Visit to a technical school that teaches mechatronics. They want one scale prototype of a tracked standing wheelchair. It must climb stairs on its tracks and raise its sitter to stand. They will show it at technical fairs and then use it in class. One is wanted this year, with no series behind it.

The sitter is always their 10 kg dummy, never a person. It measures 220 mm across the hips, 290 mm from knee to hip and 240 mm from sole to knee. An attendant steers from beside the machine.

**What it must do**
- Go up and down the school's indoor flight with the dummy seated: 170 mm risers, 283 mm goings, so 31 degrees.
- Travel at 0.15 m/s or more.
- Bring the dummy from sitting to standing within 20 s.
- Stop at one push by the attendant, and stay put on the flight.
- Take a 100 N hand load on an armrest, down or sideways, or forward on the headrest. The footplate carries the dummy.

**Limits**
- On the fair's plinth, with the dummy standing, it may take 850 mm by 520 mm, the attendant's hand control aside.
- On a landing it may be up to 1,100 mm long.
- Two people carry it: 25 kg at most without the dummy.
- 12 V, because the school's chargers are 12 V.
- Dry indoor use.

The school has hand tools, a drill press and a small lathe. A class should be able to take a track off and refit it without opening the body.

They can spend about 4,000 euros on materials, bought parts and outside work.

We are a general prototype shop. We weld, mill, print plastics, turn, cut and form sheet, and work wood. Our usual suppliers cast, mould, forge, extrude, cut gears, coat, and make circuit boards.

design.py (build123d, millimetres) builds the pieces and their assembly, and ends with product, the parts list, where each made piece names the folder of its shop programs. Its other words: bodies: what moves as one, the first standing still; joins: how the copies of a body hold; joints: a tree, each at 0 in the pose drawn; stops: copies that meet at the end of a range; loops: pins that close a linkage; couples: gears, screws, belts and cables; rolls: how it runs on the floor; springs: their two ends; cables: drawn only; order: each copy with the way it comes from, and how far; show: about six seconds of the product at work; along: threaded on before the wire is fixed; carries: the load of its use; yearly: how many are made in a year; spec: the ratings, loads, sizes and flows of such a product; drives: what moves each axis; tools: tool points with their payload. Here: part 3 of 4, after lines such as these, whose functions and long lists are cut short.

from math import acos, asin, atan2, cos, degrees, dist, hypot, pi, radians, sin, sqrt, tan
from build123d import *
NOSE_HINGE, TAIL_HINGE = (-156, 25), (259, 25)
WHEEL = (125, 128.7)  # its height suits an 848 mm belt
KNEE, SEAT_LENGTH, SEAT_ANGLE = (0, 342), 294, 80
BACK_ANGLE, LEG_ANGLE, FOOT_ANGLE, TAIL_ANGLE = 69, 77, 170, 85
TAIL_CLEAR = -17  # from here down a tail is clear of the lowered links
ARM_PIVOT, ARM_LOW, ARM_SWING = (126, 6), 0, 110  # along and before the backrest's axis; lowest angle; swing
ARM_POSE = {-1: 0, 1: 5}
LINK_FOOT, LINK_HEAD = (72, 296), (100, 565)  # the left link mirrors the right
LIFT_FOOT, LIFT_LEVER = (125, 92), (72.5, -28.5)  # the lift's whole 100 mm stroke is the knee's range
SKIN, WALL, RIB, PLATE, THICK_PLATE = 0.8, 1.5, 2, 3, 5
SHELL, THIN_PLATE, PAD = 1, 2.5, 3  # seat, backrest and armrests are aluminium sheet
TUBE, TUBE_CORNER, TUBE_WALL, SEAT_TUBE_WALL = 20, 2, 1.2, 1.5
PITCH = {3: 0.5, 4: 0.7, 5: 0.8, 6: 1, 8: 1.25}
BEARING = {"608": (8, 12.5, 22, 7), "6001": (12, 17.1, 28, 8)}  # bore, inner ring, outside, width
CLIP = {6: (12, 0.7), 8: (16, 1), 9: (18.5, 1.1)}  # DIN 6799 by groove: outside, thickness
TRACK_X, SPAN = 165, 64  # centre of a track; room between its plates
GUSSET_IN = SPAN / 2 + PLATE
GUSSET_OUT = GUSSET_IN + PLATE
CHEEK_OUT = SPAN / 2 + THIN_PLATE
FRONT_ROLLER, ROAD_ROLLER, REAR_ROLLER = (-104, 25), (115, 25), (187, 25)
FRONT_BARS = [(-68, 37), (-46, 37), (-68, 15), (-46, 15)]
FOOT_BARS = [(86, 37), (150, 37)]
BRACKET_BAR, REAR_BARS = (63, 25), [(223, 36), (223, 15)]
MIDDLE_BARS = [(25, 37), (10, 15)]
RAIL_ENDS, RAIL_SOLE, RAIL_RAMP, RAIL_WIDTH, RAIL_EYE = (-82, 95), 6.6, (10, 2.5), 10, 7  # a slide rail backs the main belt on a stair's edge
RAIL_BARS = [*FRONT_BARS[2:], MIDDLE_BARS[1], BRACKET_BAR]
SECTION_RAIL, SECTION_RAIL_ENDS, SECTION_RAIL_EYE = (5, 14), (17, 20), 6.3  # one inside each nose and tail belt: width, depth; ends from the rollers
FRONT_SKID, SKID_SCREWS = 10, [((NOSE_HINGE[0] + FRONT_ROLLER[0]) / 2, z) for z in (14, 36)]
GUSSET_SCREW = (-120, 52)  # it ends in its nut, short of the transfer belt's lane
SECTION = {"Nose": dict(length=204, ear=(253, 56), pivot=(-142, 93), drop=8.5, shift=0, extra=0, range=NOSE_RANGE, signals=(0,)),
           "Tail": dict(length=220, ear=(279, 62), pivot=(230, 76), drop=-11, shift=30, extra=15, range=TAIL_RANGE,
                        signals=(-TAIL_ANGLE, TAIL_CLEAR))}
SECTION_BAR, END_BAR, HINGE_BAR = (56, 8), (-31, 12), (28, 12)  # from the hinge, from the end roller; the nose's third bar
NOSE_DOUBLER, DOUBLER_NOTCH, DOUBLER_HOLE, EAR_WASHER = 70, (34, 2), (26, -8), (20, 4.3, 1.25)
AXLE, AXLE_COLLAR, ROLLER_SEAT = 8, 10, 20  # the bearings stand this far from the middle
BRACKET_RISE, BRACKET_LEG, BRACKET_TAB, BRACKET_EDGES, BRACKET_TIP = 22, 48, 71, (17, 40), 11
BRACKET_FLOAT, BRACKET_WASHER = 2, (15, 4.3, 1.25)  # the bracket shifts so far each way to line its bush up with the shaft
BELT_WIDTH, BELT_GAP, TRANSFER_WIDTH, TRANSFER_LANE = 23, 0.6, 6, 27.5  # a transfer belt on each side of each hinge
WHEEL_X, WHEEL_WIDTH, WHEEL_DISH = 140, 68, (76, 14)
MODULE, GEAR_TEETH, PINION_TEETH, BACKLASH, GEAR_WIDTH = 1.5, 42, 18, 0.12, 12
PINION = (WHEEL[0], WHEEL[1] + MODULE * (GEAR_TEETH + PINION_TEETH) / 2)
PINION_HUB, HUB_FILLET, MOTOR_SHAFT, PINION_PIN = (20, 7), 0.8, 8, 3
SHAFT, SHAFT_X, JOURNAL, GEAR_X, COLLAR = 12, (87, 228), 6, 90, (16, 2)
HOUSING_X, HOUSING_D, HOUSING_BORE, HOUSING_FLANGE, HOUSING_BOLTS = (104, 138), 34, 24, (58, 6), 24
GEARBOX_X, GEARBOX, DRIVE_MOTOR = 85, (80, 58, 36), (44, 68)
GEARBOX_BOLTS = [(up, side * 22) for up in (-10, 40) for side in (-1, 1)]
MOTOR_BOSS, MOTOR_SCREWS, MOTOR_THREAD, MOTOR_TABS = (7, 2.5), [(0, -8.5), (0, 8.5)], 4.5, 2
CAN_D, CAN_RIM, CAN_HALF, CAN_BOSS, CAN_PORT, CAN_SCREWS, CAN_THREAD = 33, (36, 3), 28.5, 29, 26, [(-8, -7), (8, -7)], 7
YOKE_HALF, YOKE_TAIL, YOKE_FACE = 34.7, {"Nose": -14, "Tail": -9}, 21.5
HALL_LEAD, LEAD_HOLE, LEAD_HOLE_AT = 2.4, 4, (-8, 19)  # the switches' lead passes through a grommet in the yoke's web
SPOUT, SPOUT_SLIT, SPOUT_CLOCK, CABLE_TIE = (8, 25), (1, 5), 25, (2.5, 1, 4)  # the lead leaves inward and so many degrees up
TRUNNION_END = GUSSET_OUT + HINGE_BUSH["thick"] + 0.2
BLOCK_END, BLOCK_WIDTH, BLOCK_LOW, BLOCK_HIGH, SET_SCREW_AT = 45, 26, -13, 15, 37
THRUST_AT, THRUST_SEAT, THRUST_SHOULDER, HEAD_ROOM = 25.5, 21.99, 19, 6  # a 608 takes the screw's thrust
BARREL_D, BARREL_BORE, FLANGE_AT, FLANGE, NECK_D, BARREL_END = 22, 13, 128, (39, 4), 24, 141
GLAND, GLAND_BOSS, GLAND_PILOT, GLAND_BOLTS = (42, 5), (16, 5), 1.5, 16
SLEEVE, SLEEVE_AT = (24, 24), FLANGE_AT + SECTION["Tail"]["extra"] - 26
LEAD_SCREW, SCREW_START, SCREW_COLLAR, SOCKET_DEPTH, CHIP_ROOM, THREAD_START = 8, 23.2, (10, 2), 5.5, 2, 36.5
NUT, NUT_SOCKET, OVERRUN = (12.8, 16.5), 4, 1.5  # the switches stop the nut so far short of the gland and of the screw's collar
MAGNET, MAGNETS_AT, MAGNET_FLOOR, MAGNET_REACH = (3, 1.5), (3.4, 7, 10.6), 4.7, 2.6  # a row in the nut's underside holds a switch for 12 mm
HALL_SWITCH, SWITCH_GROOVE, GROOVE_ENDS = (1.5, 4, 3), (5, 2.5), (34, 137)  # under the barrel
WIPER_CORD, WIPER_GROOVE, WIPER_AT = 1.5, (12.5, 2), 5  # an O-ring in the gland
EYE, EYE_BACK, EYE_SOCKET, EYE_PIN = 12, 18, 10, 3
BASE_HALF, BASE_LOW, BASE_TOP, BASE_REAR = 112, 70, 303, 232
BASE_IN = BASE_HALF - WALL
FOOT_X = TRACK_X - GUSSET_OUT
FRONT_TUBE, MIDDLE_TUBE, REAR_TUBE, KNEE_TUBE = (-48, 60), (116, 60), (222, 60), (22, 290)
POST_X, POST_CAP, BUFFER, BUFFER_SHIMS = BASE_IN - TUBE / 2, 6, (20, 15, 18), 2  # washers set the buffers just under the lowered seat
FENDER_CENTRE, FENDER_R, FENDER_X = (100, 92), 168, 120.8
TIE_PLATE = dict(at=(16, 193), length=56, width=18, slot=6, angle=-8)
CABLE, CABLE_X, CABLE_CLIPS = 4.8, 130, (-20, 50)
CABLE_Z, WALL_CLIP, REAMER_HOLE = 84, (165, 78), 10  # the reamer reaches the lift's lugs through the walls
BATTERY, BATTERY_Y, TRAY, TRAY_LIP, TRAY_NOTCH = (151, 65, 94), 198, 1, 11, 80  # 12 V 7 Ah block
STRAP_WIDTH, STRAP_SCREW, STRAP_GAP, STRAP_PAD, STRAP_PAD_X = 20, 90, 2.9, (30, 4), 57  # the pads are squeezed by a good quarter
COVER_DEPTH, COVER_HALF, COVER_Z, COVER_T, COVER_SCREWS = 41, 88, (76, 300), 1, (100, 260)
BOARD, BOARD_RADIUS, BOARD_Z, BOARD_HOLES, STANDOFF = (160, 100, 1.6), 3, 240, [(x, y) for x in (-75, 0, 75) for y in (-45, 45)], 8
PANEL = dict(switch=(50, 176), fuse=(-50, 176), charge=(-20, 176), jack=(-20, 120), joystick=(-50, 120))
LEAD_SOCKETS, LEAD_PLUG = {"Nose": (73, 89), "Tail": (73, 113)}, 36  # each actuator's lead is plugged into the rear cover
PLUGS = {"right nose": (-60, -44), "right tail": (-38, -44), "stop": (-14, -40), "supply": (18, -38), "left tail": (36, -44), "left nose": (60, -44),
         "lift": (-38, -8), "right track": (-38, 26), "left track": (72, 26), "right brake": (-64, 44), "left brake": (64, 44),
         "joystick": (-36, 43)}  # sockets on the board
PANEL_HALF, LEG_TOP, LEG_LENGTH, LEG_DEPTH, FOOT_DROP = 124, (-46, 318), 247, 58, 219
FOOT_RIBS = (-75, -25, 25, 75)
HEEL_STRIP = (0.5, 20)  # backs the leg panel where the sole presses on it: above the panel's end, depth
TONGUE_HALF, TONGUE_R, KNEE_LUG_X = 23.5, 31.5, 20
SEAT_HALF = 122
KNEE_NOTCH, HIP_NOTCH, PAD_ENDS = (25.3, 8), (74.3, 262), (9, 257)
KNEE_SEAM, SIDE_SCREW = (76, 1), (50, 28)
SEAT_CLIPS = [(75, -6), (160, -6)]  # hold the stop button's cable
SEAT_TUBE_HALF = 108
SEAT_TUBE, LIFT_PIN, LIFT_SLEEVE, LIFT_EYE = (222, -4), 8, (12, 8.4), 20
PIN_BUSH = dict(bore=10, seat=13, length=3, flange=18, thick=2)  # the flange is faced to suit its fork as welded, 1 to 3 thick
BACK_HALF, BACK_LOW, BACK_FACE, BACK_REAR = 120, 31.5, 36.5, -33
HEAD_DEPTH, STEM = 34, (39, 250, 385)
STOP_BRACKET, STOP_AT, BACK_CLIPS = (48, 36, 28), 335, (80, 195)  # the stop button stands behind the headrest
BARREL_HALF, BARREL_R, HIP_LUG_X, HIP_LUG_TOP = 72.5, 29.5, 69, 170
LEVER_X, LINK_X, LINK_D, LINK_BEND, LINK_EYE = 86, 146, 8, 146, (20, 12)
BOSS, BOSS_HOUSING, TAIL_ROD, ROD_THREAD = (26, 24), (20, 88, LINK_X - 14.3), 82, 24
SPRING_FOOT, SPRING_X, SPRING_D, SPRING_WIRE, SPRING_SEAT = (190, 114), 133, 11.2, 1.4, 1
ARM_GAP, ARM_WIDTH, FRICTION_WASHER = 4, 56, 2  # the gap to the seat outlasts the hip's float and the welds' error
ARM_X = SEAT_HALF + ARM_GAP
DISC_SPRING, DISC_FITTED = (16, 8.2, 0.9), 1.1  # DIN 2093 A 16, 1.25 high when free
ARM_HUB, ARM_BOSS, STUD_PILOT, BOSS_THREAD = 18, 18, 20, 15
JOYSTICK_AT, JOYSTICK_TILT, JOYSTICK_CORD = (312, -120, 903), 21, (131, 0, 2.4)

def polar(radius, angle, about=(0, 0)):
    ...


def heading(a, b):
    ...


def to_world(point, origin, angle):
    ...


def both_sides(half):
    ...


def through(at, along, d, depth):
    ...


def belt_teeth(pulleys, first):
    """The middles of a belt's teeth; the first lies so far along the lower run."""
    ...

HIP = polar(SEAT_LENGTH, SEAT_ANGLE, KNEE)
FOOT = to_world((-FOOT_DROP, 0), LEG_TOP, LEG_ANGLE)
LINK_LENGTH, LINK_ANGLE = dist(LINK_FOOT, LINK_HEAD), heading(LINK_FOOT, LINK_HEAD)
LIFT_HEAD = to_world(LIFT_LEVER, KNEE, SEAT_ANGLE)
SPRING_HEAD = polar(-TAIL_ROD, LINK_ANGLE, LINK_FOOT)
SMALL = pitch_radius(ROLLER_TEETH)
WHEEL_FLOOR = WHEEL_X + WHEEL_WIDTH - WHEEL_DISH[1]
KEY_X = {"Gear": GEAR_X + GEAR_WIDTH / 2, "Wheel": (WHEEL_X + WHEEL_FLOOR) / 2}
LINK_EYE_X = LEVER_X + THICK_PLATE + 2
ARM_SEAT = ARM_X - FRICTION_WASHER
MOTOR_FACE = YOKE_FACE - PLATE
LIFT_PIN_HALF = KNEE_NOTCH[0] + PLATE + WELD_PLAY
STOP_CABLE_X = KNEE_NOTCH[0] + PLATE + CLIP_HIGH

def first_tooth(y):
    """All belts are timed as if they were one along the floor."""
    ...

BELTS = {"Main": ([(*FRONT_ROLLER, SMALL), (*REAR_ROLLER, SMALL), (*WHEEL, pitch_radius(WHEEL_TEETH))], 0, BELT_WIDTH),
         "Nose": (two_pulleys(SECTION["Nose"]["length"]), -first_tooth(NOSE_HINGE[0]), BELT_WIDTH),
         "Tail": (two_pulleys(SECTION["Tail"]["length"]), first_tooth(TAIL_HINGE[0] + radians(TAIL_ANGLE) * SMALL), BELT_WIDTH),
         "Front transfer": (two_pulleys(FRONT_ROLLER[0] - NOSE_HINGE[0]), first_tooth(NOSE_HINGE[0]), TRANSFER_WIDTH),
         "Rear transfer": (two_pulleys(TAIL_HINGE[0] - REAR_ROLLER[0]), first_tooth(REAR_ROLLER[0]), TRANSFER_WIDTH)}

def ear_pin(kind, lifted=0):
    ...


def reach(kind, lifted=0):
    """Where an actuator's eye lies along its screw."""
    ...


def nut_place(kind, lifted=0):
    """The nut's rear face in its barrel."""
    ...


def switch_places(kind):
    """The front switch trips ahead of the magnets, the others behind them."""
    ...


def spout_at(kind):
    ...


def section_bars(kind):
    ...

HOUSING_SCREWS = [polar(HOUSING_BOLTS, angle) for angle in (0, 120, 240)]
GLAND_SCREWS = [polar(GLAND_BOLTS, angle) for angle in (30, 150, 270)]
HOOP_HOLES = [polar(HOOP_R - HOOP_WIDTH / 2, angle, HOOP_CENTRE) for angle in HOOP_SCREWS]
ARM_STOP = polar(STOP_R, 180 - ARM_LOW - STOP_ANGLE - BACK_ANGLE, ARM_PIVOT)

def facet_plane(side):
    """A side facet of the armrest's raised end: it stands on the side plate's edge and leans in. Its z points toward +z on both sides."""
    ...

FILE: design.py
def make_joystick():
    """x runs from the button end to the cord; sections are (x, height of the middle, half width, half height)."""
    rows = [(0, 0, 11, 10), (5, 2, 17, 18), (18, 4, 19, 21), (34, 9, 18, 17), (55, 12, 18, 16), (80, 12, 19, 17), (103, 10, 16, 15), (118, 7, 9, 9)]
    with BuildPart() as joystick:
        for x, z, wide, high in rows:
            with BuildSketch(Plane((x, 0, z), x_dir=(0, 1, 0), z_dir=(1, 0, 0))):
                Ellipse(wide, high)
        loft()
        add([through((18, 0, 20), (0, 0, 1), 7, 12), through((18, 0, 32), (0, 0, 1), 16, 3)])  # thumb stick
        add([through((4, 0, z), (-1, 0, 0), d, 7) for z, d in ((6, 8), (-4, 9))])  # buttons
        add(through((116, 0, 7), (1, 0, -0.3), 7, 16))  # cord sleeve
    return joystick.part


# ================================================================ where each copy stands, what holds it, and the order of assembly
PLACES, BODIES, JOINS, JOINTS, LOOPS, COUPLES, DRIVES, STOPS, SPRINGS, ORDER, CABLES = {}, {"base": []}, [], [], [], [], [], [], [], [], []
HAND = {-1: "right", 1: "left"}
X, Y, Z = Vector(1, 0, 0), Vector(0, 1, 0), Vector(0, 0, 1)


def frame(at=(0, 0), angle=0, x=0, flip=False):
    """A link's frame: its x and y lie in the side view, its z runs across."""
    return Plane.YZ.location * Pos(*at, x) * Rot(0, 0, angle) * Rot(180 * flip, 0, 0)


def facing(at, z, way, turn=0):
    """A piece on a cross axis, its z pointing that way."""
    return Pos(*at, z) * Rot(0, 0, turn) * Rot(0 if way > 0 else 180, 0, 0)


def layer(side, inner, thickness):
    """A flat piece that lies from so far out on that side."""
    return Pos(0, 0, min(side * inner, side * (inner + thickness)))

def crosswise(at=(0, 0), angle=0, z=0):
    """A piece with its x across, its y at that angle in the side view, and its z to the left of this."""
    return Plane((*at, z), x_dir=(0, 0, 1), z_dir=(*polar(1, angle + 90), 0)).location


def aimed(at, along):
    return Plane(at, z_dir=along).location


def spot(place, *point):
    return (place * Pos(*point)).position


def way(place, *direction):
    return spot(place, *direction) - place.position


def listed(vector):
    return [round(v, 4) for v in vector]


def put(piece, place, body="base"):
    PLACES.setdefault(piece, []).append(place)
    name = f"{piece}-{len(PLACES[piece])}"
    BODIES.setdefault(body, []).append(name)
    return name


def fit(copies, source=None, travel=30, **more):
    """A step of the assembly."""
    move = {"from": listed(source), "travel": travel} if source is not None else {}
    return {"put": [copies] if isinstance(copies, str) else list(copies), **move, **more}


def moves(*legs):
    return [listed(leg) for leg in legs]


def group(name, *steps):
    ORDER.append({"group": name, "steps": list(steps)})
    return "@" + name


def join(kind, copy, *others):
    JOINS.extend([copy, other, kind] for other in others)
    return copy


def hinge(name, on, at, x=0, axis=X, moves=None, **more):
    JOINTS.append({"name": name, "type": "hinge", "on": on, "moves": moves or name, "at": listed(at if isinstance(at, Vector) else (x, *at)),
                   "axis": listed(axis), **more})
    return name


def slide(name, on, place, **more):
    JOINTS.append({"name": name, "type": "slide", "on": on, "moves": name, "at": listed(place.position), "axis": listed(way(place, 1, 0, 0)), **more})


def pin_loop(first, second, at, x=0):
    LOOPS.append({"between": [first, second], "at": listed((x, *at)), "axis": listed(X)})


def bearing(size, place, shaft, shaft_body, housing, housing_body):
    return [join("press", put(f"Bearing {size} inner", place, shaft_body), shaft),
            join("press", put(f"Bearing {size} outer", place, housing_body), housing)]


def lay_roller(name, piece, axle_piece, link, at, on, turn=0):
    """A roller on its two bearings and its axle, as a group."""
    across, place = way(link, 0, 0, 1), link * facing(at, 0, 1, turn)
    shaft, roller = put(axle_piece, place, on), put(piece, place, name)
    rings = {end: bearing("608", link * facing(at, end * ROLLER_SEAT, end), shaft, on, roller, name) for end in (-1, 1)}
    hinge(name, on, place.position)
    return roller, group(name, fit(roller), fit(shaft, across, 75), fit(rings[1], across), fit(rings[-1], -across))


def lay_actuator(kind, side, section):
    """A screw actuator between a gusset's tower and a section's ears; gives its group, its screw's frame and its body."""
    name, nose = f"{HAND[side]} {kind.lower()}", kind == "Nose"
    pivot, drop, shift, extra = (SECTION[kind][size] for size in ("pivot", "drop", "shift", "extra"))
    case, ram, spindle = (f"{name} {part}" for part in ("actuator", "rod", "screw"))
    length = reach(kind)
    link = frame(pivot, heading(pivot, ear_pin(kind)) + degrees(atan2(-drop if nose else drop, length + shift)), side * TRACK_X, nose)
    axis = link * Plane((shift, -drop, 0), x_dir=(0, 1, 0), z_dir=(1, 0, 0)).location
    ahead, up, across = way(link, 1, 0, 0), way(link, 0, 1, 0), way(link, 0, 0, 1)

    fork = put("Yoke" if nose else "Tail yoke", link, case)
    block = join("weld", put("Yoke block", axis, case), fork)
    trunnions = [fit(join("weld", put("Trunnion", link * facing((0, 0), 0, end), case), fork), across * end, 10) for end in (-1, 1)]  # plug welded, ground flush
    motor, output = put("Section motor", axis, case), put("Section motor shaft", axis, spindle)
    can = [fit(put("Motor can", link, case), -ahead, 55),
           fit([put("Sunk screw M3x8", link * facing(at, -YOKE_HALF, -1), case) for at in CAN_SCREWS], -across, 15)] if nose else []
    tube, lead = put(f"{kind} barrel", axis, case), put(f"{kind} screw", axis, spindle)
    rings = bearing("608", axis * Pos(0, 0, THRUST_AT), lead, spindle, block, case)
    nut_frame = axis * Pos(0, 0, nut_place(kind))
    rod, eye = put(f"{kind} rod", nut_frame * Pos(0, 0, NUT[1] - NUT_SOCKET), ram), put("Rod eye", axis * Pos(0, 0, length), ram)
    lead_nut = join("solder", put("Lead nut", nut_frame, ram), rod)  # silver solder, by torch
    magnets = [join("glue", put("Magnet", nut_frame * aimed((-MAGNET_FLOOR, 0, at), -X), ram), lead_nut) for at in MAGNETS_AT]
    inward = 1 if way(axis, 0, 1, 0).X * side < 0 else -1
    cap_frame = axis * Rot(0, 0, inward * (90 - SPOUT_CLOCK))
    grommet = join("snap", put("Grommet", axis * Pos(LEAD_HOLE_AT[0], -inward * LEAD_HOLE_AT[1], MOTOR_FACE), case), fork)
    cap = join("glue", put(f"{kind} cap", cap_frame, case), motor)
    tie = join("tie", put("Cable tie", cap_frame * Plane((SPOUT[1] - CABLE_TIE[0] - 1, 0, spout_at(kind)), x_dir=Y * inward, z_dir=X).location, case), cap)
    switches = [join("glue", put("Hall switch", axis * Pos(SWITCH_GROOVE[1] - BARREL_D / 2, 0, at), case), tube) for at in switch_places(kind)]
    dowel = join("press", put("Dowel 3x12", axis * aimed((0, -EYE / 2, length - EYE_BACK + EYE_SOCKET / 2), Y), ram), eye)
    gland = put("Gland", axis * Pos(0, 0, BARREL_END + extra), case)
    gland_set = group(name + " gland", fit(gland),
                      fit(put("Wiper", axis * Pos(0, 0, BARREL_END + extra + WIPER_AT + WIPER_GROOVE[1] / 2), case), ahead, 10))
    sleeve = [] if nose else [fit(join("glue", put("Barrel sleeve", axis * Pos(0, 0, SLEEVE_AT), case), tube), -ahead, 120)]

    screw_set = group(name + " spindle", fit(lead), fit(rings, -ahead, 20),
                      fit(put("Clip 6", axis * Pos(0, 0, THRUST_AT - CLIP[6][1]) * Rot(0, 0, 180), spindle), up, 12))
    rod_set = group(name + " ram", fit(rod), fit(lead_nut, -ahead), fit(magnets, -up, 10))
    cylinder = group(name + " cylinder", fit(tube), fit(switches, -up, 15), *sleeve)
    weldment = group(name + " yoke", fit(fork), fit(block, ahead), *trunnions)
    whole = group(case, fit(weldment), fit(grommet, ahead, 30), fit([motor, output], -ahead, 20),
                  fit([put("Button screw M3x6", axis * Pos(*at, YOKE_FACE), case) for at in MOTOR_SCREWS], ahead, 35), *can,
                  fit(screw_set, ahead), fit(cylinder, ahead, 130),
                  fit(put("Set screw M4x6", axis * aimed((BLOCK_HIGH, 0, SET_SCREW_AT), X), case), up, 15),
                  fit(cap, -ahead, 40), fit(tie, way(cap_frame, 1, 0, 0), 5),
                  fit(rod_set, ahead, 150), fit(gland_set, ahead, 160),
                  fit([put("Screw M3x18", axis * Pos(*at, BARREL_END + extra + GLAND[1]), case) for at in GLAND_SCREWS], ahead),
                  fit(eye, ahead), fit(dowel, way(axis, 0, 1, 0), 20))

    hinge(case, "base", pivot, side * TRACK_X)
    slide(ram, case, link * Pos(0, -drop, 0))
    pin_loop(ram, section, ear_pin(kind), side * TRACK_X)
    hinge(spindle, case, axis.position, axis=ahead)
    COUPLES.append({"follows": spindle, "drive": ram, "ratio": -360 / PITCH[LEAD_SCREW], "between": [lead, lead_nut]})
    # 0.37 N m at 165 rpm on the M8 screw (friction 0.15): 450 N at 3.4 mm/s, and 620 N at the current limit.
    # A nose gives 23 to 31 N m. A tail gives 19 to 24 from 17 degrees down to flat, where the first step asks 17 of it, and 15 fully folded;
    # upright, where it lifts only itself, it gives its least.
    rated, peak = (23, 32) if nose else (12, 17)
    DRIVES.append({"joint": section, "by": [motor, output], "rated": rated, "peak": peak, "speed": 3, "brake": True})
    return whole, (axis, cap_frame, inward), case


def lay_track(side):
    """One track with its nose, tail and actuators. Its inner half is built on the bench, the rest on the base; gives those steps."""
    # Tail first on the flight, the plumb line of the seated 33 kg meets the track at y -17: 343 above the nose's end roller and 496 below the tail's,
    # so it always lies between two stair edges 330 apart (170 risers). At the top the folded noses take 14 degrees off its pitch,
    # and the folded tails meet the landing at the other 17.
    hand, out, track = HAND[side], X * side, frame(x=side * TRACK_X)
    inner, outer, wheel_body = -side, side, f"{hand} track"
    links = {"Nose": frame(NOSE_HINGE, 180, side * TRACK_X, True), "Tail": frame(TAIL_HINGE, TAIL_ANGLE, side * TRACK_X)}
    lanes = [end * (BELT_WIDTH + BELT_GAP) / 2 for end in (-1, 1)]
    thickness, outer_washers, outer_screws, outer_adjusters = {None: 0, "Washer M4": 0.8, "Ear washer": EAR_WASHER[2]}, [], [], []

    def fasten(link, at, level, body="base", washer=None, piece="Screw M4x12", inside=0, ends=(inner, outer)):
        """The screws of a bar or axle; inside is what more lies under the inner one. Gives the inner one's steps."""
        steps = []
        for end in ends:
            place = link * facing(at, 0, end * round(way(link, 0, 0, 1).X)) * Pos(0, 0, level + inside * (end == inner))
            washers = [put(washer, place, body)] if washer else []
            bolt = put("Screw M4x16" if end == inner and inside == PLATE else piece, place * Pos(0, 0, thickness[washer]), body)
            if end == inner:
                steps = [fit(one, -out, 20) for one in (*washers, bolt)]
            else:
                outer_washers.extend(washers)
                outer_screws.append(bolt)
        return steps

    def bar(at):
        return put("Square bar" if at[1] > 30 else "Round bar", track * Pos(*at))

    def pressed_on(name, slides, bars):
        """Two bars, pressed through a pair of rails, as a group."""
        for shoe in slides:
            join("press", shoe, *bars)
        first, second = sorted(slides, key=lambda shoe: PLACES[shoe.split("-")[0]][int(shoe.split("-")[1]) - 1].position.X)
        return group(name, fit(first), fit(bars, X, 70), fit(second, X, 30))

    def driven(name, drive, driver, *bands):
        COUPLES.extend({"follows": f"{hand} {name} roller", "drive": drive, "between": [roller[name], driver], "belt": band} for band in bands)

    roller, sets = {}, {}
    for name, piece, shaft, at in (("front", "Toothed roller", "Long axle", FRONT_ROLLER), ("road", "Idler roller", "Short axle", ROAD_ROLLER),
                                   ("rear", "Toothed roller", "Short axle", REAR_ROLLER),
                                   ("nose hinge", "Toothed roller", "Long axle", NOSE_HINGE),
                                   ("tail hinge", "Toothed roller", "Long axle", TAIL_HINGE)):
        roller[name], sets[name] = lay_roller(f"{hand} {name} roller", piece, shaft, track, at, "base", degrees(first_tooth(at[0]) / SMALL) - 90)
    turn = heading(WHEEL, max(belt_teeth(*BELTS["Main"][:2]), key=lambda p: p[1]))
    wheel = put("Drive wheel", frame() * facing(WHEEL, side * WHEEL_X, side, turn), wheel_body)
    main_belts = [put("Main belt", track * Pos(0, 0, lane)) for lane in lanes]
    for name in ("front", "road", "rear"):
        driven(name, wheel_body, wheel, *main_belts)

    gussets, cheeks, sections, axes = {-1: [], 1: []}, {-1: [], 1: []}, [], {}
    unscrewed, bands, axle_screws = [], list(main_belts), []
    for kind, link in links.items():
        section, tip, hand_of, nose = f"{hand} {kind.lower()}", (SECTION[kind]["length"], 0), round(way(link, 0, 0, 1).X), kind == "Nose"
        which, hinged = "Front" if nose else "Rear", f"{kind.lower()} hinge"
        hinge(section, "base", link.position, axis=X * hand_of, range=SECTION[kind]["range"])
        for end in (-1, 1):
            label = "inner" if end == inner else "outer"
            plate = put(f"{kind} plate", link * layer(end * hand_of, SPAN / 2, THIN_PLATE), section)
            liner = join("press", put("Hinge bush", link * facing((0, 0), end * hand_of * SPAN / 2, end * hand_of), section), plate)
            cheeks[end].append(group(f"{section} plate {label}", fit(plate), fit(liner, X * -end, 10)))
            gusset = put(f"{which} gusset", track * layer(end, GUSSET_IN, PLATE))
            liner = join("press", put("Hinge bush", track * facing(SECTION[kind]["pivot"], end * GUSSET_OUT, -end)), gusset)
            bolted = [fit(put(piece, track * facing(GUSSET_SCREW, end * level, end * sense)), X * end * sense, 10)
                      for piece, level, sense in (("Screw M4x6", GUSSET_OUT, 1), ("Nut M4", GUSSET_IN, -1)) if nose]
            if nose:
                bolted += [fit(put("Front skid", track * layer(end, GUSSET_IN - FRONT_SKID, FRONT_SKID)), X * -end, 10),
                           fit([put("Button screw M3x12", track * facing(at, end * GUSSET_OUT, end)) for at in SKID_SCREWS], X * end, 15)]
            gussets[end].append(group(f"{section} gusset {label}", fit(gusset), fit(liner, X * end, 10), *bolted))

        # The endless belts are looped on from the inside outward, while their rollers are unscrewed, drawn clear of the inner skid and pushed together;
        # the rollers are then pulled apart in their slots and screwed
        transfers = [put(f"{which} transfer belt", track * Pos(*(NOSE_HINGE if nose else REAR_ROLLER), end * TRANSFER_LANE)) for end in (inner, outer)]
        driven(hinged, f"{hand} {which.lower()} roller", roller[which.lower()], *transfers)
        unscrewed += [fit(cheeks[inner][-1], out, 10), fit(sets[hinged], out, 75), fit(sets[which.lower()], out, 75)]
        axle_screws += [*fasten(link, (0, 0), GUSSET_OUT, washer="Washer M4"),
                        *fasten(track, FRONT_ROLLER if nose else REAR_ROLLER, GUSSET_OUT, washer="Washer M4", ends=(inner, outer)[:1 + nose])]
        roller[kind.lower()], end_set = lay_roller(f"{section} roller", "Idler roller", "End axle", link, tip, section)
        belts = [put(f"{kind} belt", link * Pos(0, 0, lane), section) for lane in lanes]
        driven(kind.lower(), f"{section} hinge roller", roller[hinged], *belts)
        adjuster = {end: put("Belt adjuster", link * Pos(*tip) * Rot(0, 0, heading((0, 0), END_BAR)) * layer(end * hand_of, SPAN / 2 - PLATE, PLATE), section)
                    for end in (inner, outer)}
        unscrewed += [fit(adjuster[inner], out, 10), fit(end_set, out, 75)]
        bands = [transfers[0], *bands, *belts, transfers[1]]
        axle_screws += fasten(link, tip, CHEEK_OUT, section, "Washer M4")
        if nose:
            sections.append(fit(put("Nose doubler", link * layer(inner * hand_of, CHEEK_OUT, THIN_PLATE), section), -out, 10))
        rails = [put(f"{kind} rail", link * Pos(0, 0, lane - SECTION_RAIL[0] / 2), section) for lane in lanes]
        sections.append(fit(pressed_on(f"{section} rails", rails, [put("Round bar", link * Pos(*at), section) for at in section_bars(kind)[:2]]), out, 70))
        for at in section_bars(kind):
            low_head = dict(washer="Washer M4", piece="Button screw M4x12") if at == HINGE_BAR else {}
            if low_head:
                sections.append(fit(put("Round bar", link * Pos(*at), section), out, 70))
            sections += fasten(link, at, CHEEK_OUT, section, inside=THIN_PLATE * (nose and at[0] < NOSE_DOUBLER), **low_head)
        outer_adjusters.append(adjuster[outer])
        actuator, axes[kind], case = lay_actuator(kind, side, section)
        sections += [fit(put("Cross pin", link * Pos(*SECTION[kind]["ear"]), section), out, 10),
                     *fasten(link, SECTION[kind]["ear"], CHEEK_OUT, section, "Ear washer"),
                     fit(actuator, out, 85), *fasten(track, SECTION[kind]["pivot"], TRUNNION_END, case, "Washer M4", "Button screw M4x8")]

    # The rail's four bars are pressed through it and go in as one; every other bar is screwed as it is put
    rail = put("Slide rail", track * layer(outer, lanes[1] - RAIL_WIDTH / 2, RAIL_WIDTH))
    rail_set = group(f"{hand} slide rail", fit(rail), fit([join("press", bar(at), rail) for at in RAIL_BARS], -out, 30))
    plates = {end: put("Main plate", track * layer(end, SPAN / 2, PLATE)) for end in (-1, 1)}
    level = lambda at: GUSSET_IN if at in MIDDLE_BARS else GUSSET_OUT
    bench = [fit(plates[inner]), fit(gussets[inner], -out, 10), fit(rail_set, out, 10)]
    for at in RAIL_BARS:
        bench += fasten(track, at, level(at), ends=(inner,) if at == BRACKET_BAR else (inner, outer))
    bench += [fit(bar(MIDDLE_BARS[0]), out, 10), *fasten(track, MIDDLE_BARS[0], GUSSET_IN)]
    # The outer rear skid would keep its two rollers apart, so it is pressed on after the belts
    skid_bars = [put("Round bar", track * Pos(*at)) for at in REAR_BARS]
    skids = {end: join("press", put("Rear skid", track * layer(end, TRANSFER_LANE - TRANSFER_WIDTH / 2, TRANSFER_WIDTH)), *skid_bars) for end in (-1, 1)}
    bench.append(fit(group(f"{hand} inner rear skid", fit(skids[inner]), fit(skid_bars, out, 10)), out, 10))
    for at in REAR_BARS:
        bench += fasten(track, at, GUSSET_OUT)
    bench += [fit(sets["road"], out, 75), *fasten(track, ROAD_ROLLER, GUSSET_OUT),
              *unscrewed, *[fit(band, in_place="opened") for band in bands], *axle_screws, fit(skids[outer], out, 15)]
    steps = [fit(group(f"{hand} track frame", *bench, *sections), out, 110)]
    for at in FRONT_BARS[:2] + FOOT_BARS:
        steps += [fit(bar(at), out, 70), *fasten(track, at, GUSSET_OUT, inside=PLATE)]
    wheel_clip = frame() * facing(WHEEL, side * WHEEL_FLOOR, side, turn)
    steps += [fit(wheel, out, 95), fit(put("Clip 9", wheel_clip, wheel_body), -way(wheel_clip, 1, 0, 0), 16),
              fit(outer_adjusters, out, 10), fit(cheeks[outer], out, 15), fit(plates[outer], out, 15), fit(gussets[outer], out, 15), fit(outer_washers, out, 10), fit(outer_screws, out, 20)]

    mount = frame(x=side * (TRACK_X + GUSSET_OUT)) * Pos(WHEEL[0], 0) * Rot(0, 0 if side > 0 else 180, 0)
    bracket = put("Wheel bracket", mount)
    liner = join("press", put("Bracket bush", mount * facing((0, WHEEL[1]), BRACKET_RISE, -1)), bracket)
    # The bracket goes on last and finds its place on the shaft's journal; its screws are tightened once the shaft turns freely
    feet = [track * facing(at, side * (GUSSET_OUT + THIN_PLATE), side) for at in (BRACKET_BAR, REAR_ROLLER)]
    steps += [fit(group(f"{hand} wheel bracket", fit(bracket), fit(liner, out, 10)), out, 20), fit([put("Bracket washer", foot) for foot in feet], out, 10),
              fit([put("Screw M4x16", foot * Pos(0, 0, BRACKET_WASHER[2])) for foot in feet], out, 20)]
    return steps, turn, roller, axes


def lay_drive(side, turn):
    """A track's shaft, gears and gearmotor on the base wall; all its screws are driven from outside."""
    hand, out = HAND[side], X * side
    body, motor_body = f"{hand} track", f"{hand} track motor"
    axis = frame() * facing(WHEEL, 0, side, turn)
    fixed = frame() * facing(WHEEL, 0, side, 90)
    upright = frame() * facing(PINION, 0, side, 90)
    pinion_axis = frame() * facing(PINION, 0, side, 270 + (90 - turn) % (360 / GEAR_TEETH) * GEAR_TEETH / PINION_TEETH + 180 / PINION_TEETH)
    up, width = lambda z: Pos(0, 0, z), BEARING["6001"][3]

    shaft, housing = put("Drive shaft", axis, body), put("Bearing housing", fixed)
    nuts = [join("press", put("Clinch nut M4", fixed * facing(at, BASE_IN, -1)), f"Base wall-{len(PLACES['Drive shaft'])}") for at in HOUSING_SCREWS]
    rings = [bearing("6001", axis * up(z), shaft, body, housing, "base") for z in (HOUSING_X[0], HOUSING_X[1] - width)]
    collars = [put("Shaft collar", axis * up(z), body) for z in (GEAR_X + GEAR_WIDTH, HOUSING_X[1])]
    keys = [join("press", put(f"{name} key", axis * up(at), body), shaft) for name, at in KEY_X.items()]
    cartridge = group(f"{hand} drive shaft", fit(housing), fit(shaft, out, 60), fit(rings[0], -out, 40), fit(rings[1], out, 110),
                      fit(collars[0], -out), fit(collars[1], out, 100), fit(keys, way(axis, 1, 0, 0), 10))
    gear, pinion = put("Drive gear", axis * up(GEAR_X), body), put("Drive pinion", pinion_axis * up(GEAR_X), motor_body)
    motor, brake = (put(piece, upright * up(GEARBOX_X)) for piece in ("Drive motor", "Drive brake"))
    output = put("Drive motor shaft", pinion_axis * up(GEARBOX_X), motor_body)
    dowel = join("press", put("Dowel 3x20", pinion_axis * aimed((-PINION_HUB[0] / 2, 0, GEAR_X + GEAR_WIDTH + PINION_HUB[1] / 2), X), motor_body),
                 pinion)
    case = put("Gear case", upright * up(GEARBOX_X))
    spacers = [join("press", put("Motor spacer", upright * Pos(*at, GEARBOX_X)), case) for at in GEARBOX_BOLTS]
    guard = group(f"{hand} gear case", fit(case), fit(spacers, -out))
    gearmotor = group(f"{hand} gearmotor", fit([motor, brake, output]), fit(pinion, out), fit(dowel, way(pinion_axis, 1, 0, 0), 25))
    hinge(body, "base", WHEEL, side * TRACK_X)
    hinge(motor_body, "base", PINION, side * GEAR_X)
    COUPLES.append({"follows": motor_body, "drive": body, "ratio": -GEAR_TEETH / PINION_TEETH, "between": [pinion, gear]})
    # 2.7 N m at 80 rpm from the worm gearmotor, through 42:18: 124 N a track at 0.17 m/s.
    # 33 kg on a 31 degree flight take 83 N, and 28 N more with all the weight on the slide rails. At the peak each transfer belt takes 124 N of its 150.
    # The worm can run back, so a spring-applied brake holds the motor: 0.12 N m, against 0.035 from that slope.
    DRIVES.append({"joint": body, "by": [motor, output], "rated": 6, "peak": 12, "speed": 205, "brake": True})
    return [fit(nuts, -out, 10), fit(cartridge, out, 40), fit([put("Screw M4x10", fixed * Pos(*at, BASE_HALF + HOUSING_FLANGE[1])) for at in HOUSING_SCREWS], out, 20),
            fit(gear, -out, 20), fit(put("Clip 9", axis * up(GEAR_X - CLIP[9][1]), body), -way(axis, 1, 0, 0), 20), fit(guard, -out), fit(gearmotor, -out, 26),
            fit([put("Screw M4x35", upright * Pos(*at, BASE_HALF)) for at in GEARBOX_BOLTS], out, 40)]


def lay_base():
    """The welded base with leg panel and footplate, as a group. Tubes and lugs are MIG welded, the skins TIG welded and ground."""
    side_view, leg_frame = frame(), frame(LEG_TOP, LEG_ANGLE)
    foot = frame(FOOT, FOOT_ANGLE, flip=True) * Plane((0, 0, 0), x_dir=(0, 0, 1), z_dir=(0, 1, 0)).location
    flat = lambda piece, side, inner, thickness, link=side_view: put(piece, link * layer(side, inner, thickness))
    front, middle, bottom, knee = (put(piece, side_view * Pos(*at))
                                   for piece, at in (("Track tube", FRONT_TUBE), ("Track tube", MIDDLE_TUBE), ("Bottom tube", REAR_TUBE),
                                                     ("Knee tube", KNEE_TUBE)))
    top = put("Top tube", side_view * Pos(REAR_TUBE[0], BASE_TOP - TUBE / 2))
    panel = put("Leg panel", leg_frame * crosswise((0, -SKIN)))
    tray = put("Battery tray", Pos(0, 0, BASE_LOW))
    steps, skin, trim = [fit(front), fit([middle, bottom], -Z, 10), fit(tray, Z, 10)], [], []
    walls, posts, lugs = {}, {}, {}
    for side in (-1, 1):
        out = X * side
        feet = [join("weld", flat(piece, side, FOOT_X - PLATE, PLATE), tube) for piece, tube in (("Front foot", front), ("Rear foot", middle))]
        post_place = Pos(side * POST_X, REAR_TUBE[0], (BASE_TOP + BASE_LOW) / 2) * Rot(0, 0, 90)
        posts[side] = join("weld", put("Post", post_place), bottom, top)
        cap = join("weld", put("Post cap", Pos(side * POST_X, REAR_TUBE[0], BASE_TOP)), posts[side])
        walls[side] = join("weld", flat("Base wall", side, BASE_IN, WALL), front, middle, posts[side], knee)
        lugs[side] = join("weld", flat("Knee lug", side, KNEE_LUG_X, PLATE), knee)
        steps += [fit(feet, out, 10), fit(join("weld", flat("Lift lug", side, KNEE_NOTCH[0], PLATE), middle), out, 20), fit(posts[side], Z, 10),
                  fit(cap, Z, 10)]
        rims = [join("weld", flat(f"{which} fender rim", side, BASE_HALF, FENDER_X - SKIN - BASE_HALF), walls[side]) for which in ("Front", "Rear")]
        fenders = [join("weld", flat(f"{which} fender", side, FENDER_X - SKIN, SKIN), rim) for which, rim in zip(("Front", "Rear"), rims)]
        doubler = join("weld", flat("Fender doubler", side, FENDER_X, SKIN), fenders[0])
        tie = join("weld", flat("Tie plate", side, FENDER_X, RIB, frame(TIE_PLATE["at"], TIE_PLATE["angle"])), fenders[0])
        stay = join("weld", flat("Boss stay", side, BOSS_HOUSING[1] + 1, PLATE), knee)
        housing = join("weld", put("Boss housing", side_view * facing(LINK_FOOT, side * BOSS_HOUSING[1], side)), walls[side], stay)
        stud = join("weld", put("Spring stud", side_view * facing(SPRING_FOOT, 0, side)), walls[side])
        trim += [fit(stay, Y, 15), fit([housing, stud], out, 40), fit(rims, out, 10), fit(fenders, out, 10), fit([doubler, tie], out, 10)]
        cheek = join("weld", flat("Leg cheek", side, PANEL_HALF - SKIN, SKIN, leg_frame), panel)
        lid = join("weld", put("Leg cap", leg_frame * crosswise((-SKIN, 0), -90, side * (PANEL_HALF + KNEE_LUG_X + PLATE) / 2)), panel, cheek)
        tabs = [join("weld", put("Heel tab", leg_frame * crosswise((along, 0), -90, side * (PANEL_HALF - SKIN + BASE_HALF) / 2)), panel, walls[side],
                     cheek)
                for along in (HEEL_STRIP[0] - LEG_LENGTH, -FOOT_DROP - WALL)]
        skin += [fit(tabs, out, 15), fit(cheek, out, 10), fit(lid, way(leg_frame, 1, 0, 0), 10)]
    join("weld", tray, bottom, *walls.values())
    join("weld", panel, *walls.values(), *lugs.values())
    forward = way(leg_frame, 0, 1, 0)
    strip = join("weld", put("Heel strip", leg_frame * crosswise((HEEL_STRIP[0] - LEG_LENGTH, 0), -90)), panel, *walls.values())
    foot_top = join("weld", put("Foot top", foot), panel)
    rim = join("weld", put("Foot rim", foot), foot_top, panel)
    sole = join("weld", put("Foot sole", foot), rim, panel)
    ribs = [join("weld", put("Foot rib", frame(FOOT, FOOT_ANGLE, flip=True) * Pos(0, 0, across - SKIN / 2)), foot_top, panel, rim, sole)
            for across in FOOT_RIBS]  # TIG spots through the sole
    footplate = [fit(foot_top, forward, 20), fit(ribs, way(foot, 0, 1, -1).normalized(), 10), fit(rim, way(foot, 0, 1, 0), 90),
                 fit(sole, way(foot, 0, 0.2, -1).normalized(), 10)]
    return group("base weldment", *steps, fit(top, Z), fit(knee, Z, 10), *[fit(walls[side], X * side, 10) for side in walls],
                 fit(lugs.values(), forward, 30), *trim,
                 fit(strip, forward, 30), fit(panel, forward, 10), *skin, fit(join("weld", put("Knee tongue", side_view), *lugs.values()), Z, 45),
                 *footplate), tray


def pinned_hinge(at, body):
    """A full-width hinge pin with a washer and a screw at each end."""
    place = frame(at)
    return [fit(put("Hinge pin", place, body), X, 260)] + [fit(put(piece, place * facing((0, 0), side * level, side), body), X * side, 20)
                                                             for side in (-1, 1) for piece, level in (("Washer M6", SEAT_HALF),
                                                                     ("Button screw M6x12", SEAT_HALF + 1.6))]


def lift_pin(at, body):
    place = frame(at)
    return [fit([put("Lift sleeve", place * facing((0, 0), side * (LIFT_EYE / 2 + 0.2), side), body) for side in (-1, 1)], Y, 30),
            fit(put("Lift pin", place, body), -X, 62),
            fit(put("Clip 6", place * Pos(0, 0, LIFT_PIN_HALF) * Rot(0, 0, 180), body), Y, 14)]


def lay_seat():
    link = frame(KNEE, SEAT_ANGLE)
    under = way(link, 0, -1, 0)
    skin, tube = put("Seat skin", link, "seat"), put("Seat tube", link * Pos(*SEAT_TUBE), "seat")
    flat = lambda piece, side, inner, thickness: join("weld", put(piece, link * layer(side, inner, thickness), "seat"), skin)
    steps = [fit(skin)]
    for piece, inner, thickness in (("Seat rib", KNEE_NOTCH[0], PLATE), ("Hip cheek", HIP_NOTCH[0], RIB)):
        steps += [fit(join("weld", flat(piece, side, inner, thickness), tube), X * side, 110) for side in (-1, 1)]
    wall = join("weld", put("Hip wall", link * crosswise((HIP_NOTCH[1], 0), 90), "seat"), skin)
    steps += [fit(tube, X, 250), fit(wall, under, 60)] + [fit(flat("Seat side", side, SEAT_HALF - RIB, RIB), X * side, 10) for side in (-1, 1)]
    steps += [fit(join("press", put("Tube plug", link * facing(SEAT_TUBE, side * SEAT_TUBE_HALF, side), "seat"), tube),
                  path=moves(X * side * 10.2, under * 50)) for side in (-1, 1)]
    steps += [fit(put(piece, link * facing(SIDE_SCREW, -level, sense), "seat"), X * sense, 15)
              for piece, level, sense in (("Button screw M4x12", SEAT_HALF - RIB, 1), ("Nut M4", SEAT_HALF, -1))]
    steps.append(fit([join("glue", put("Cable clip", link * Pos(*at, KNEE_NOTCH[0] + PLATE), "seat"), "Seat rib-2") for at in SEAT_CLIPS], X, 10))
    # Fully lowered, the links lie where the upright tails' cross pins stand. Gates on the board, wired past the controller and its bus, block the
    # lift's way down while a tail is within 17 degrees of upright, and a tail's way up into that zone unless the lift is fully out.
    hinge("knee", "base", KNEE, moves="seat", range=[-SEAT_ANGLE, 0], after={f"{hand} tail": TAIL_CLEAR for hand in HAND.values()})
    return group("seat", *steps), fit(join("glue", put("Seat pad", link, "seat"), skin), -under, 10)


def lay_back():
    link = frame(HIP, BACK_ANGLE)
    faces, forward, up = link * crosswise(), way(link, 0, 1, 0), way(link, 1, 0, 0)
    at = lambda piece, z=0: put(piece, faces * Pos(0, 0, z), "back")
    front = BACK_FACE - SHELL
    panel, head = at("Back panel", front), at("Head panel", front)
    rim, head_rim = join("weld", at("Back rim"), panel), join("weld", at("Head rim", front - HEAD_DEPTH), head)
    stem = join("weld", at("Head stem", front - THICK_PLATE), panel, head, rim)
    rib = join("weld", put("Back rib", link * crosswise((STEM[1], 0), 90), "back"), panel, stem, rim)
    steps = [fit(panel), fit(head, forward, 10), fit(stem, -forward, 10), fit([rim, head_rim], -forward, 10), fit(rib, -forward, 70)]
    closing, lugs, levers, fittings = [], [], [], []
    for side in (-1, 1):
        lugs.append(join("weld", put("Hip lug", link * layer(side, HIP_LUG_X, PLATE), "back"), panel))
        pins = [join("weld", put(piece, link * facing(place, 0, side), "back"), lugs[-1])
                for piece, place in (("Arm boss", ARM_PIVOT), ("Stop pin", ARM_STOP))]
        levers.append(join("weld", put("Link lever", link * layer(side, LEVER_X, THICK_PLATE), "back"), panel))
        backing = join("weld", put("Boss plate", link * layer(side, BACK_HALF - SHELL - PLATE, PLATE), "back"), panel, rim)
        steps += [fit([lugs[-1], levers[-1], backing], -forward, 20), fit(pins, X * side, 60)]
        STOPS.append({"joint": f"{HAND[side]} armrest", "at": -ARM_POSE[side], "between": [f"Stop plate-{len(lugs)}", pins[1]]})
        STOPS.append({**STOPS[-1], "at": ARM_SWING - ARM_POSE[side]})
        lid = put("Back cap", link * crosswise((BACK_LOW + SHELL, 0), 90, side * (BACK_HALF - SHELL + HIP_LUG_X + PLATE) / 2), "back")
        closing.append(fit(join("weld", lid, panel, rim), -up, 10))
        on_lever = lambda piece, level, end: put(piece, frame() * facing(LINK_HEAD, side * level, end), "back")
        fittings += [fit(join("press", put("Pin bush", link * facing((0, 0), side * (HIP_LUG_X + PLATE), -side), "back"), lugs[-1]), X * side, 10),
                     fit(on_lever("Link pin", LEVER_X + THICK_PLATE, side), X * side, 20),
                     fit(on_lever("Lock nut M8", LEVER_X, -side), X * -side, 20),
                     fit(put("Arm stud", link * facing(ARM_PIVOT, side * (ARM_SEAT - STUD_PILOT), side), "back"), X * side, 40)]
    shell, rear = join("weld", at("Back shell"), rim, *levers), join("weld", at("Head panel", front - HEAD_DEPTH - SHELL), head_rim)
    behind = faces * facing((0, STOP_AT), front - HEAD_DEPTH - SHELL, -1)
    closing.append(fit(join("weld", put("Stop bracket", behind, "back"), rear), -forward, 10))
    fittings += [fit(put("Stop button", behind * Pos(0, 0, STOP_BRACKET[1] + WALL), "back"), -forward, 40),
                 fit(put("Panel nut M16", behind * facing((0, 0), STOP_BRACKET[1], -1), "back"), path=moves(forward * 28, up * 40)),
                 fit([join("glue", put("Cable clip", faces * facing((STOP_CABLE_X, along), BACK_REAR, -1, 90), "back"), shell) for along in BACK_CLIPS], -forward, 10)]
    barrel_shell = join("weld", put("Hip barrel", link, "back"), *lugs)
    pads = [join("glue", at("Back pad", BACK_FACE), panel), join("glue", at("Head pad", BACK_FACE), head)]
    hinge("hip", "seat", HIP, moves="back")
    return group("backrest", *steps, fit([shell, rear], -forward, 50), *closing, fit(barrel_shell, -up, 65), *fittings), fit(pads, forward, 10)

def lay_armrest(side):
    name, out, middle = f"{HAND[side]} armrest", X * side, side * (ARM_X + ARM_WIDTH / 2)
    pivot = to_world(ARM_PIVOT, HIP, BACK_ANGLE)
    link = frame(pivot, 180 - ARM_LOW - ARM_POSE[side], middle, True)
    up = way(link, 0, 1, 0)
    inner, outer = (put(piece, link * layer(end, ARM_WIDTH / 2 - SHELL, SHELL), name)
                    for piece, end in (("Arm inner side", side), ("Arm outer side", -side)))
    hub = join("weld", put("Arm hub", link * Pos(0, 0, -ARM_WIDTH / 2), name), inner, outer)
    stop = join("weld", put("Stop plate", link * layer(side, ARM_WIDTH / 2 - SHELL - PLATE, PLATE), name), inner, hub)
    bands = [join("weld", put(piece, link, name), inner, outer) for piece in ("Arm lower band", "Arm upper band")]
    facets = [join("weld", put("Arm facet", link * facet_plane(end).location * Pos(0, 0, -SHELL * (end > 0)), name), wall)
              for end, wall in ((side, inner), (-side, outer))]
    cap = join("weld", put("Arm cap", link, name), *facets)
    box = group(name, fit(inner), fit(stop, out, 10), fit(hub, out, 10), fit(bands[0], out, 10), fit(bands[1], out, 10), fit(outer, out, 10),
                fit(facets, up, 10), fit(cap, up))
    on_stud = lambda piece, level, end=side: put(piece, frame() * facing(pivot, side * level, end), "back")
    washers, face = [on_stud("Friction washer", level) for level in (ARM_SEAT, ARM_X + ARM_WIDTH)], ARM_X + ARM_WIDTH + FRICTION_WASHER
    # Two disc springs in series, each pressed in by 0.15 mm, keep 600 N on the two friction washers: 1.7 N m, against 0.55 from the armrest's weight
    hinge(name, "back", pivot, middle, -X, range=[-ARM_POSE[side], ARM_SWING - ARM_POSE[side]], holds_by=[washers[1], hub])
    return [fit(washers[0], out, 80), fit(box, out, 80), fit(washers[1], out, 20), fit(on_stud("Washer M8", face), out, 20),
            fit(on_stud("Disc spring", face + 1.6), out, 20), fit(on_stud("Disc spring", face + 1.6 + 2 * DISC_FITTED, -side), out, 20),
            fit(on_stud("Lock nut M8", face + 1.6 + 2 * DISC_FITTED), out, 20)]


def lay_link(side):
    """A bent link from the base to the backrest's lever. The spring on its tail helps the lift: it pulls with 59 N seated and 12 N standing."""
    name, out = f"{HAND[side]} link", X * side
    axis = frame() * facing(LINK_FOOT, 0, side, LINK_ANGLE)
    along = way(axis, 1, 0, 0)
    plane = Plane(spot(axis, 0, 0, LINK_X), x_dir=along, z_dir=along.cross(-out)).location
    boss, rod, tail = put("Link boss", axis, name), put("Link rod", plane, name), put("Link tail", plane, name)
    eye = join("weld", put("Link eye", axis * Pos(LINK_LENGTH, 0, LINK_EYE_X), name), rod)
    nuts = [put("Nut M8", plane * aimed((end * BOSS[0] / 2, 0, 0), X * end), name) for end in (1, -1)]
    upper = group(name + " rod", fit(rod), fit(eye, along, 10), fit(nuts[0], -along))
    lower = group(name + " tail", fit(tail), fit(nuts[1], along))
    whole = group(name, fit(boss), fit(upper, along, 20), fit(lower, -along, 20))
    housing, (_, near, far) = f"Boss housing-{len(PLACES['Link boss'])}", BOSS_HOUSING
    bushes = [fit(join("press", put("Pin bush", axis * facing((0, 0), level, end)), housing), out * -end, 10)
              for level, end in ((near, 1), (far, -1))]
    spring = put("Link spring", frame(SPRING_FOOT, heading(SPRING_FOOT, SPRING_HEAD), side * SPRING_X))
    on_pin = lambda piece, at, level, body, end=side: put(piece, frame() * facing(at, side * level, end, 180), body)
    top = LINK_EYE_X + LINK_EYE[1] + 0.3
    hinge(name, "base", LINK_FOOT, side * LINK_X)
    pin_loop(name, "back", LINK_HEAD, side * (LINK_EYE_X + LINK_EYE[1] / 2))
    SPRINGS.append({"copy": spring, "from": ["base", listed((side * SPRING_X, *SPRING_FOOT))], "to": [name, listed((side * SPRING_X, *SPRING_HEAD))]})
    early = [*bushes, fit(spring, out, 10), fit(on_pin("Clip 6", SPRING_FOOT, SPRING_X + SPRING_SEAT, "base"), Y, 14)]
    late = [fit(whole, out, 60), fit(on_pin("Clip 8", LINK_FOOT, near - PIN_BUSH["thick"] - 0.2, name, -side), Y, 16),
            fit(on_pin("Washer M8", LINK_HEAD, top, "back"), out, 20),
            fit(on_pin("Lock nut M8", LINK_HEAD, top + 1.6, "back"), out, 20)]
    return early, late


def lay_lift():
    link = frame(LIFT_FOOT, heading(LIFT_FOOT, LIFT_HEAD))
    case, rod = put("Lift actuator", link, "lift"), put("Lift rod", link * Pos(dist(LIFT_FOOT, LIFT_HEAD), 0), "lift rod")
    hinge("lift", "base", LIFT_FOOT)
    slide("lift rod", "lift", link)
    pin_loop("lift rod", "seat", LIFT_HEAD)
    # 800 N at 6.5 mm/s on an arm of 56 to 78 mm; its limit switches trip at the ends of the knee's range
    DRIVES.append({"joint": "knee", "by": [case, rod], "rated": 45, "peak": 65, "speed": 5, "brake": True})
    return link, [fit([case, rod], Z, 320), *lift_pin(LIFT_FOOT, "base")]


def lay_electrics(tray):
    """Battery, and the rear cover with board and switches."""
    rear = Plane((0, BASE_REAR, 0), x_dir=(-1, 0, 0), z_dir=Y).location
    outside, inside = rear * Pos(0, 0, COVER_DEPTH), rear * Pos(0, 0, COVER_DEPTH - COVER_T)
    board_place = outside * Pos(0, BOARD_Z, -STANDOFF) * Rot(0, 180, 0)
    cover = put("Rear cover", rear)
    standoffs = [join("press", put("Standoff M3x8", outside * facing((x, BOARD_Z + y), 0, -1)), cover) for x, y in BOARD_HOLES]
    steps = [fit(cover), fit(standoffs, Y, 10), fit(put("Control board", board_place), -Y, 45),
             fit([put("Button screw M3x6", board_place * Pos(*at, BOARD[2])) for at in BOARD_HOLES], -Y, 10)]
    steps.append(fit(join("snap", put("Main switch", outside * Pos(*PANEL["switch"])), cover), Y, 20))
    for name, piece, ring in (("charge", "Charge fuse holder", "Panel nut M12"), ("fuse", "Fuse holder", "Panel nut M12"),
                              ("joystick", "Joystick socket", "Panel nut M12"), ("jack", "Charge socket", "Panel nut M8")):
        steps += [fit(put(piece, outside * Pos(*PANEL[name])), Y, 40), fit(put(ring, inside * facing(PANEL[name], 0, -1)), -Y, 35)]
    for at in both_sides([*LEAD_SOCKETS.values()]):
        steps += [fit(put("Lead socket", outside * Pos(*at)), Y, 40), fit(put("Panel nut M12", inside * facing(at, 0, -1)), -Y, 35)]
    floor = BASE_LOW + TRAY
    nuts = [join("press", put("Clinch nut M4", Pos(side * STRAP_SCREW, BATTERY_Y, BASE_LOW) * Rot(180, 0, 0)), tray) for side in (-1, 1)]
    battery = put("Battery", Pos(0, BATTERY_Y, floor))
    strap = put("Battery strap", Pos(0, BATTERY_Y, floor))
    pads = [join("glue", put("Battery pad", Pos(side * STRAP_PAD_X, BATTERY_Y, floor + BATTERY[2] + STRAP_GAP - STRAP_PAD[1])), strap) for side in (-1, 1)]
    return [fit(nuts, -Z, 10)], [fit(battery, path=moves(Z * TRAY_LIP, Y * 70)), fit(group("battery strap", fit(strap), fit(pads, -Z, 10)), Z, 250),
                                 fit([put("Button screw M4x6", Pos(side * STRAP_SCREW, BATTERY_Y, floor + TRAY)) for side in (-1, 1)], Z, 10),
                                 fit(group("rear cover", *steps), Y, 20),
                                 fit([put("Tapping screw", rear * Pos(side * POST_X, z, COVER_T)) for side in (-1, 1) for z in COVER_SCREWS], Y,
                                     15)], outside, board_place


def lay_all():
    base, tray = lay_base()
    tray_nuts, electrics, panel, board = lay_electrics(tray)
    lift, lift_steps = lay_lift()
    steps, tracks, links, rollers, axes = [fit(base), *tray_nuts, *lift_steps], [], [], [], {}
    for side in (-1, 1):
        out = X * side
        track, turn, roller, axes[side] = lay_track(side)
        early, late = lay_link(side)
        steps += [fit(join("press", put("Pin bush", frame() * facing(KNEE, side * (KNEE_LUG_X + PLATE), -side)), f"Knee lug-{len(axes)}"), out, 10),
                  *lay_drive(side, turn), *early,
                  fit(put("Guard hoop", frame() * layer(side, BASE_IN - THICK_PLATE, THICK_PLATE)), Z, 10),
                  fit([put("Button screw M4x6", frame() * facing(at, side * BASE_HALF, side)) for at in HOOP_HOLES], out, 10),
                  *[fit(put("Washer M6" if k < BUFFER_SHIMS else "Seat buffer", Pos(side * POST_X, REAR_TUBE[0], BASE_TOP + POST_CAP + 1.6 * k)), Z,
                        25) for k in range(BUFFER_SHIMS + 1)],
                  fit([join("glue", put("Cable clip", frame() * facing((y, CABLE_Z), side * (FENDER_X + SKIN), side)),
                            f"Fender doubler-{len(axes)}") for y in CABLE_CLIPS], out, 10),
                  fit(join("glue", put("Cable clip", frame() * facing(WALL_CLIP, side * BASE_HALF, side)), f"Base wall-{len(axes)}"), out, 10)]
        tracks += track
        links += late
        rollers.append([f"{HAND[side]} road roller", roller["road"]])
    (seat, seat_pad), (back, back_pads) = lay_seat(), lay_back()
    steps += [fit(seat, way(frame(KNEE, SEAT_ANGLE), 1, 0.3, 0).normalized(), 90), *pinned_hinge(KNEE, "seat"), *lift_pin(LIFT_HEAD, "seat"),
              fit(back, way(frame(HIP, BACK_ANGLE), 1, 0, 0), 70), *pinned_hinge(HIP, "seat"), *links, *tracks, *lay_armrest(-1), *lay_armrest(1),
              seat_pad, back_pads, *electrics]
    joystick = Pos(*JOYSTICK_AT) * Rot(0, JOYSTICK_TILT, 0)
    steps.append(fit(put("Joystick", joystick), Z, 10))
    ORDER.extend(steps)
    return rollers, axes, lift, panel, board, joystick


ROAD_ROLLERS, SCREW_AXES, LIFT, REAR_PANEL, BOARD_PLACE, JOYSTICK = lay_all()


# ================================================================ cables
def wire(d, colour, *points, on=(), bend=6):
    """A cable round these corners; the first of them lie on the bodies named, the others on the base."""
    points, bodies, stations = [Vector(point) for point in points], [*on] + ["base"] * len(points), []
    legs = [after - before for before, after in zip(points, points[1:])]
    room = [leg.length / (1 if k in (0, len(legs) - 1) else 2) for k, leg in enumerate(legs)]
    cutback = [0] + [min(before, after, bend * d) for before, after in zip(room, room[1:])] + [0]
    for k, (start, leg, first, last) in enumerate(zip(points, legs, cutback, cutback[1:])):
        along = leg.normalized()
        ends = [(k, first), (k + 1, leg.length - last)]
        stations += [[bodies[index], listed(start + along * at), listed(along)]
                     for index, at in (ends if leg.length - first - last > 1 else ends[:1] if last else ends[1:])]
    CABLES.append({"d": d, "finish": f"{colour} plastic", "through": stations})


def plug(name, across=0, lead=24, up=0):
    """A cable's last two corners, square into a socket of the board; the stop button's cable is soldered in."""
    (x, y), end = PLUGS[name], BOARD[2] + (0 if name == "stop" else 5)
    return spot(BOARD_PLACE, x + across, y + up, BOARD[2] + 8 + lead), spot(BOARD_PLACE, x + across, y + up, end)


def terminal(name, depth, across=0, lead=20):
    """The same, onto the back of a part in the rear cover."""
    x, z = PANEL[name]
    return spot(REAR_PANEL, x - across, z, -depth - lead), spot(REAR_PANEL, x - across, z, -depth)
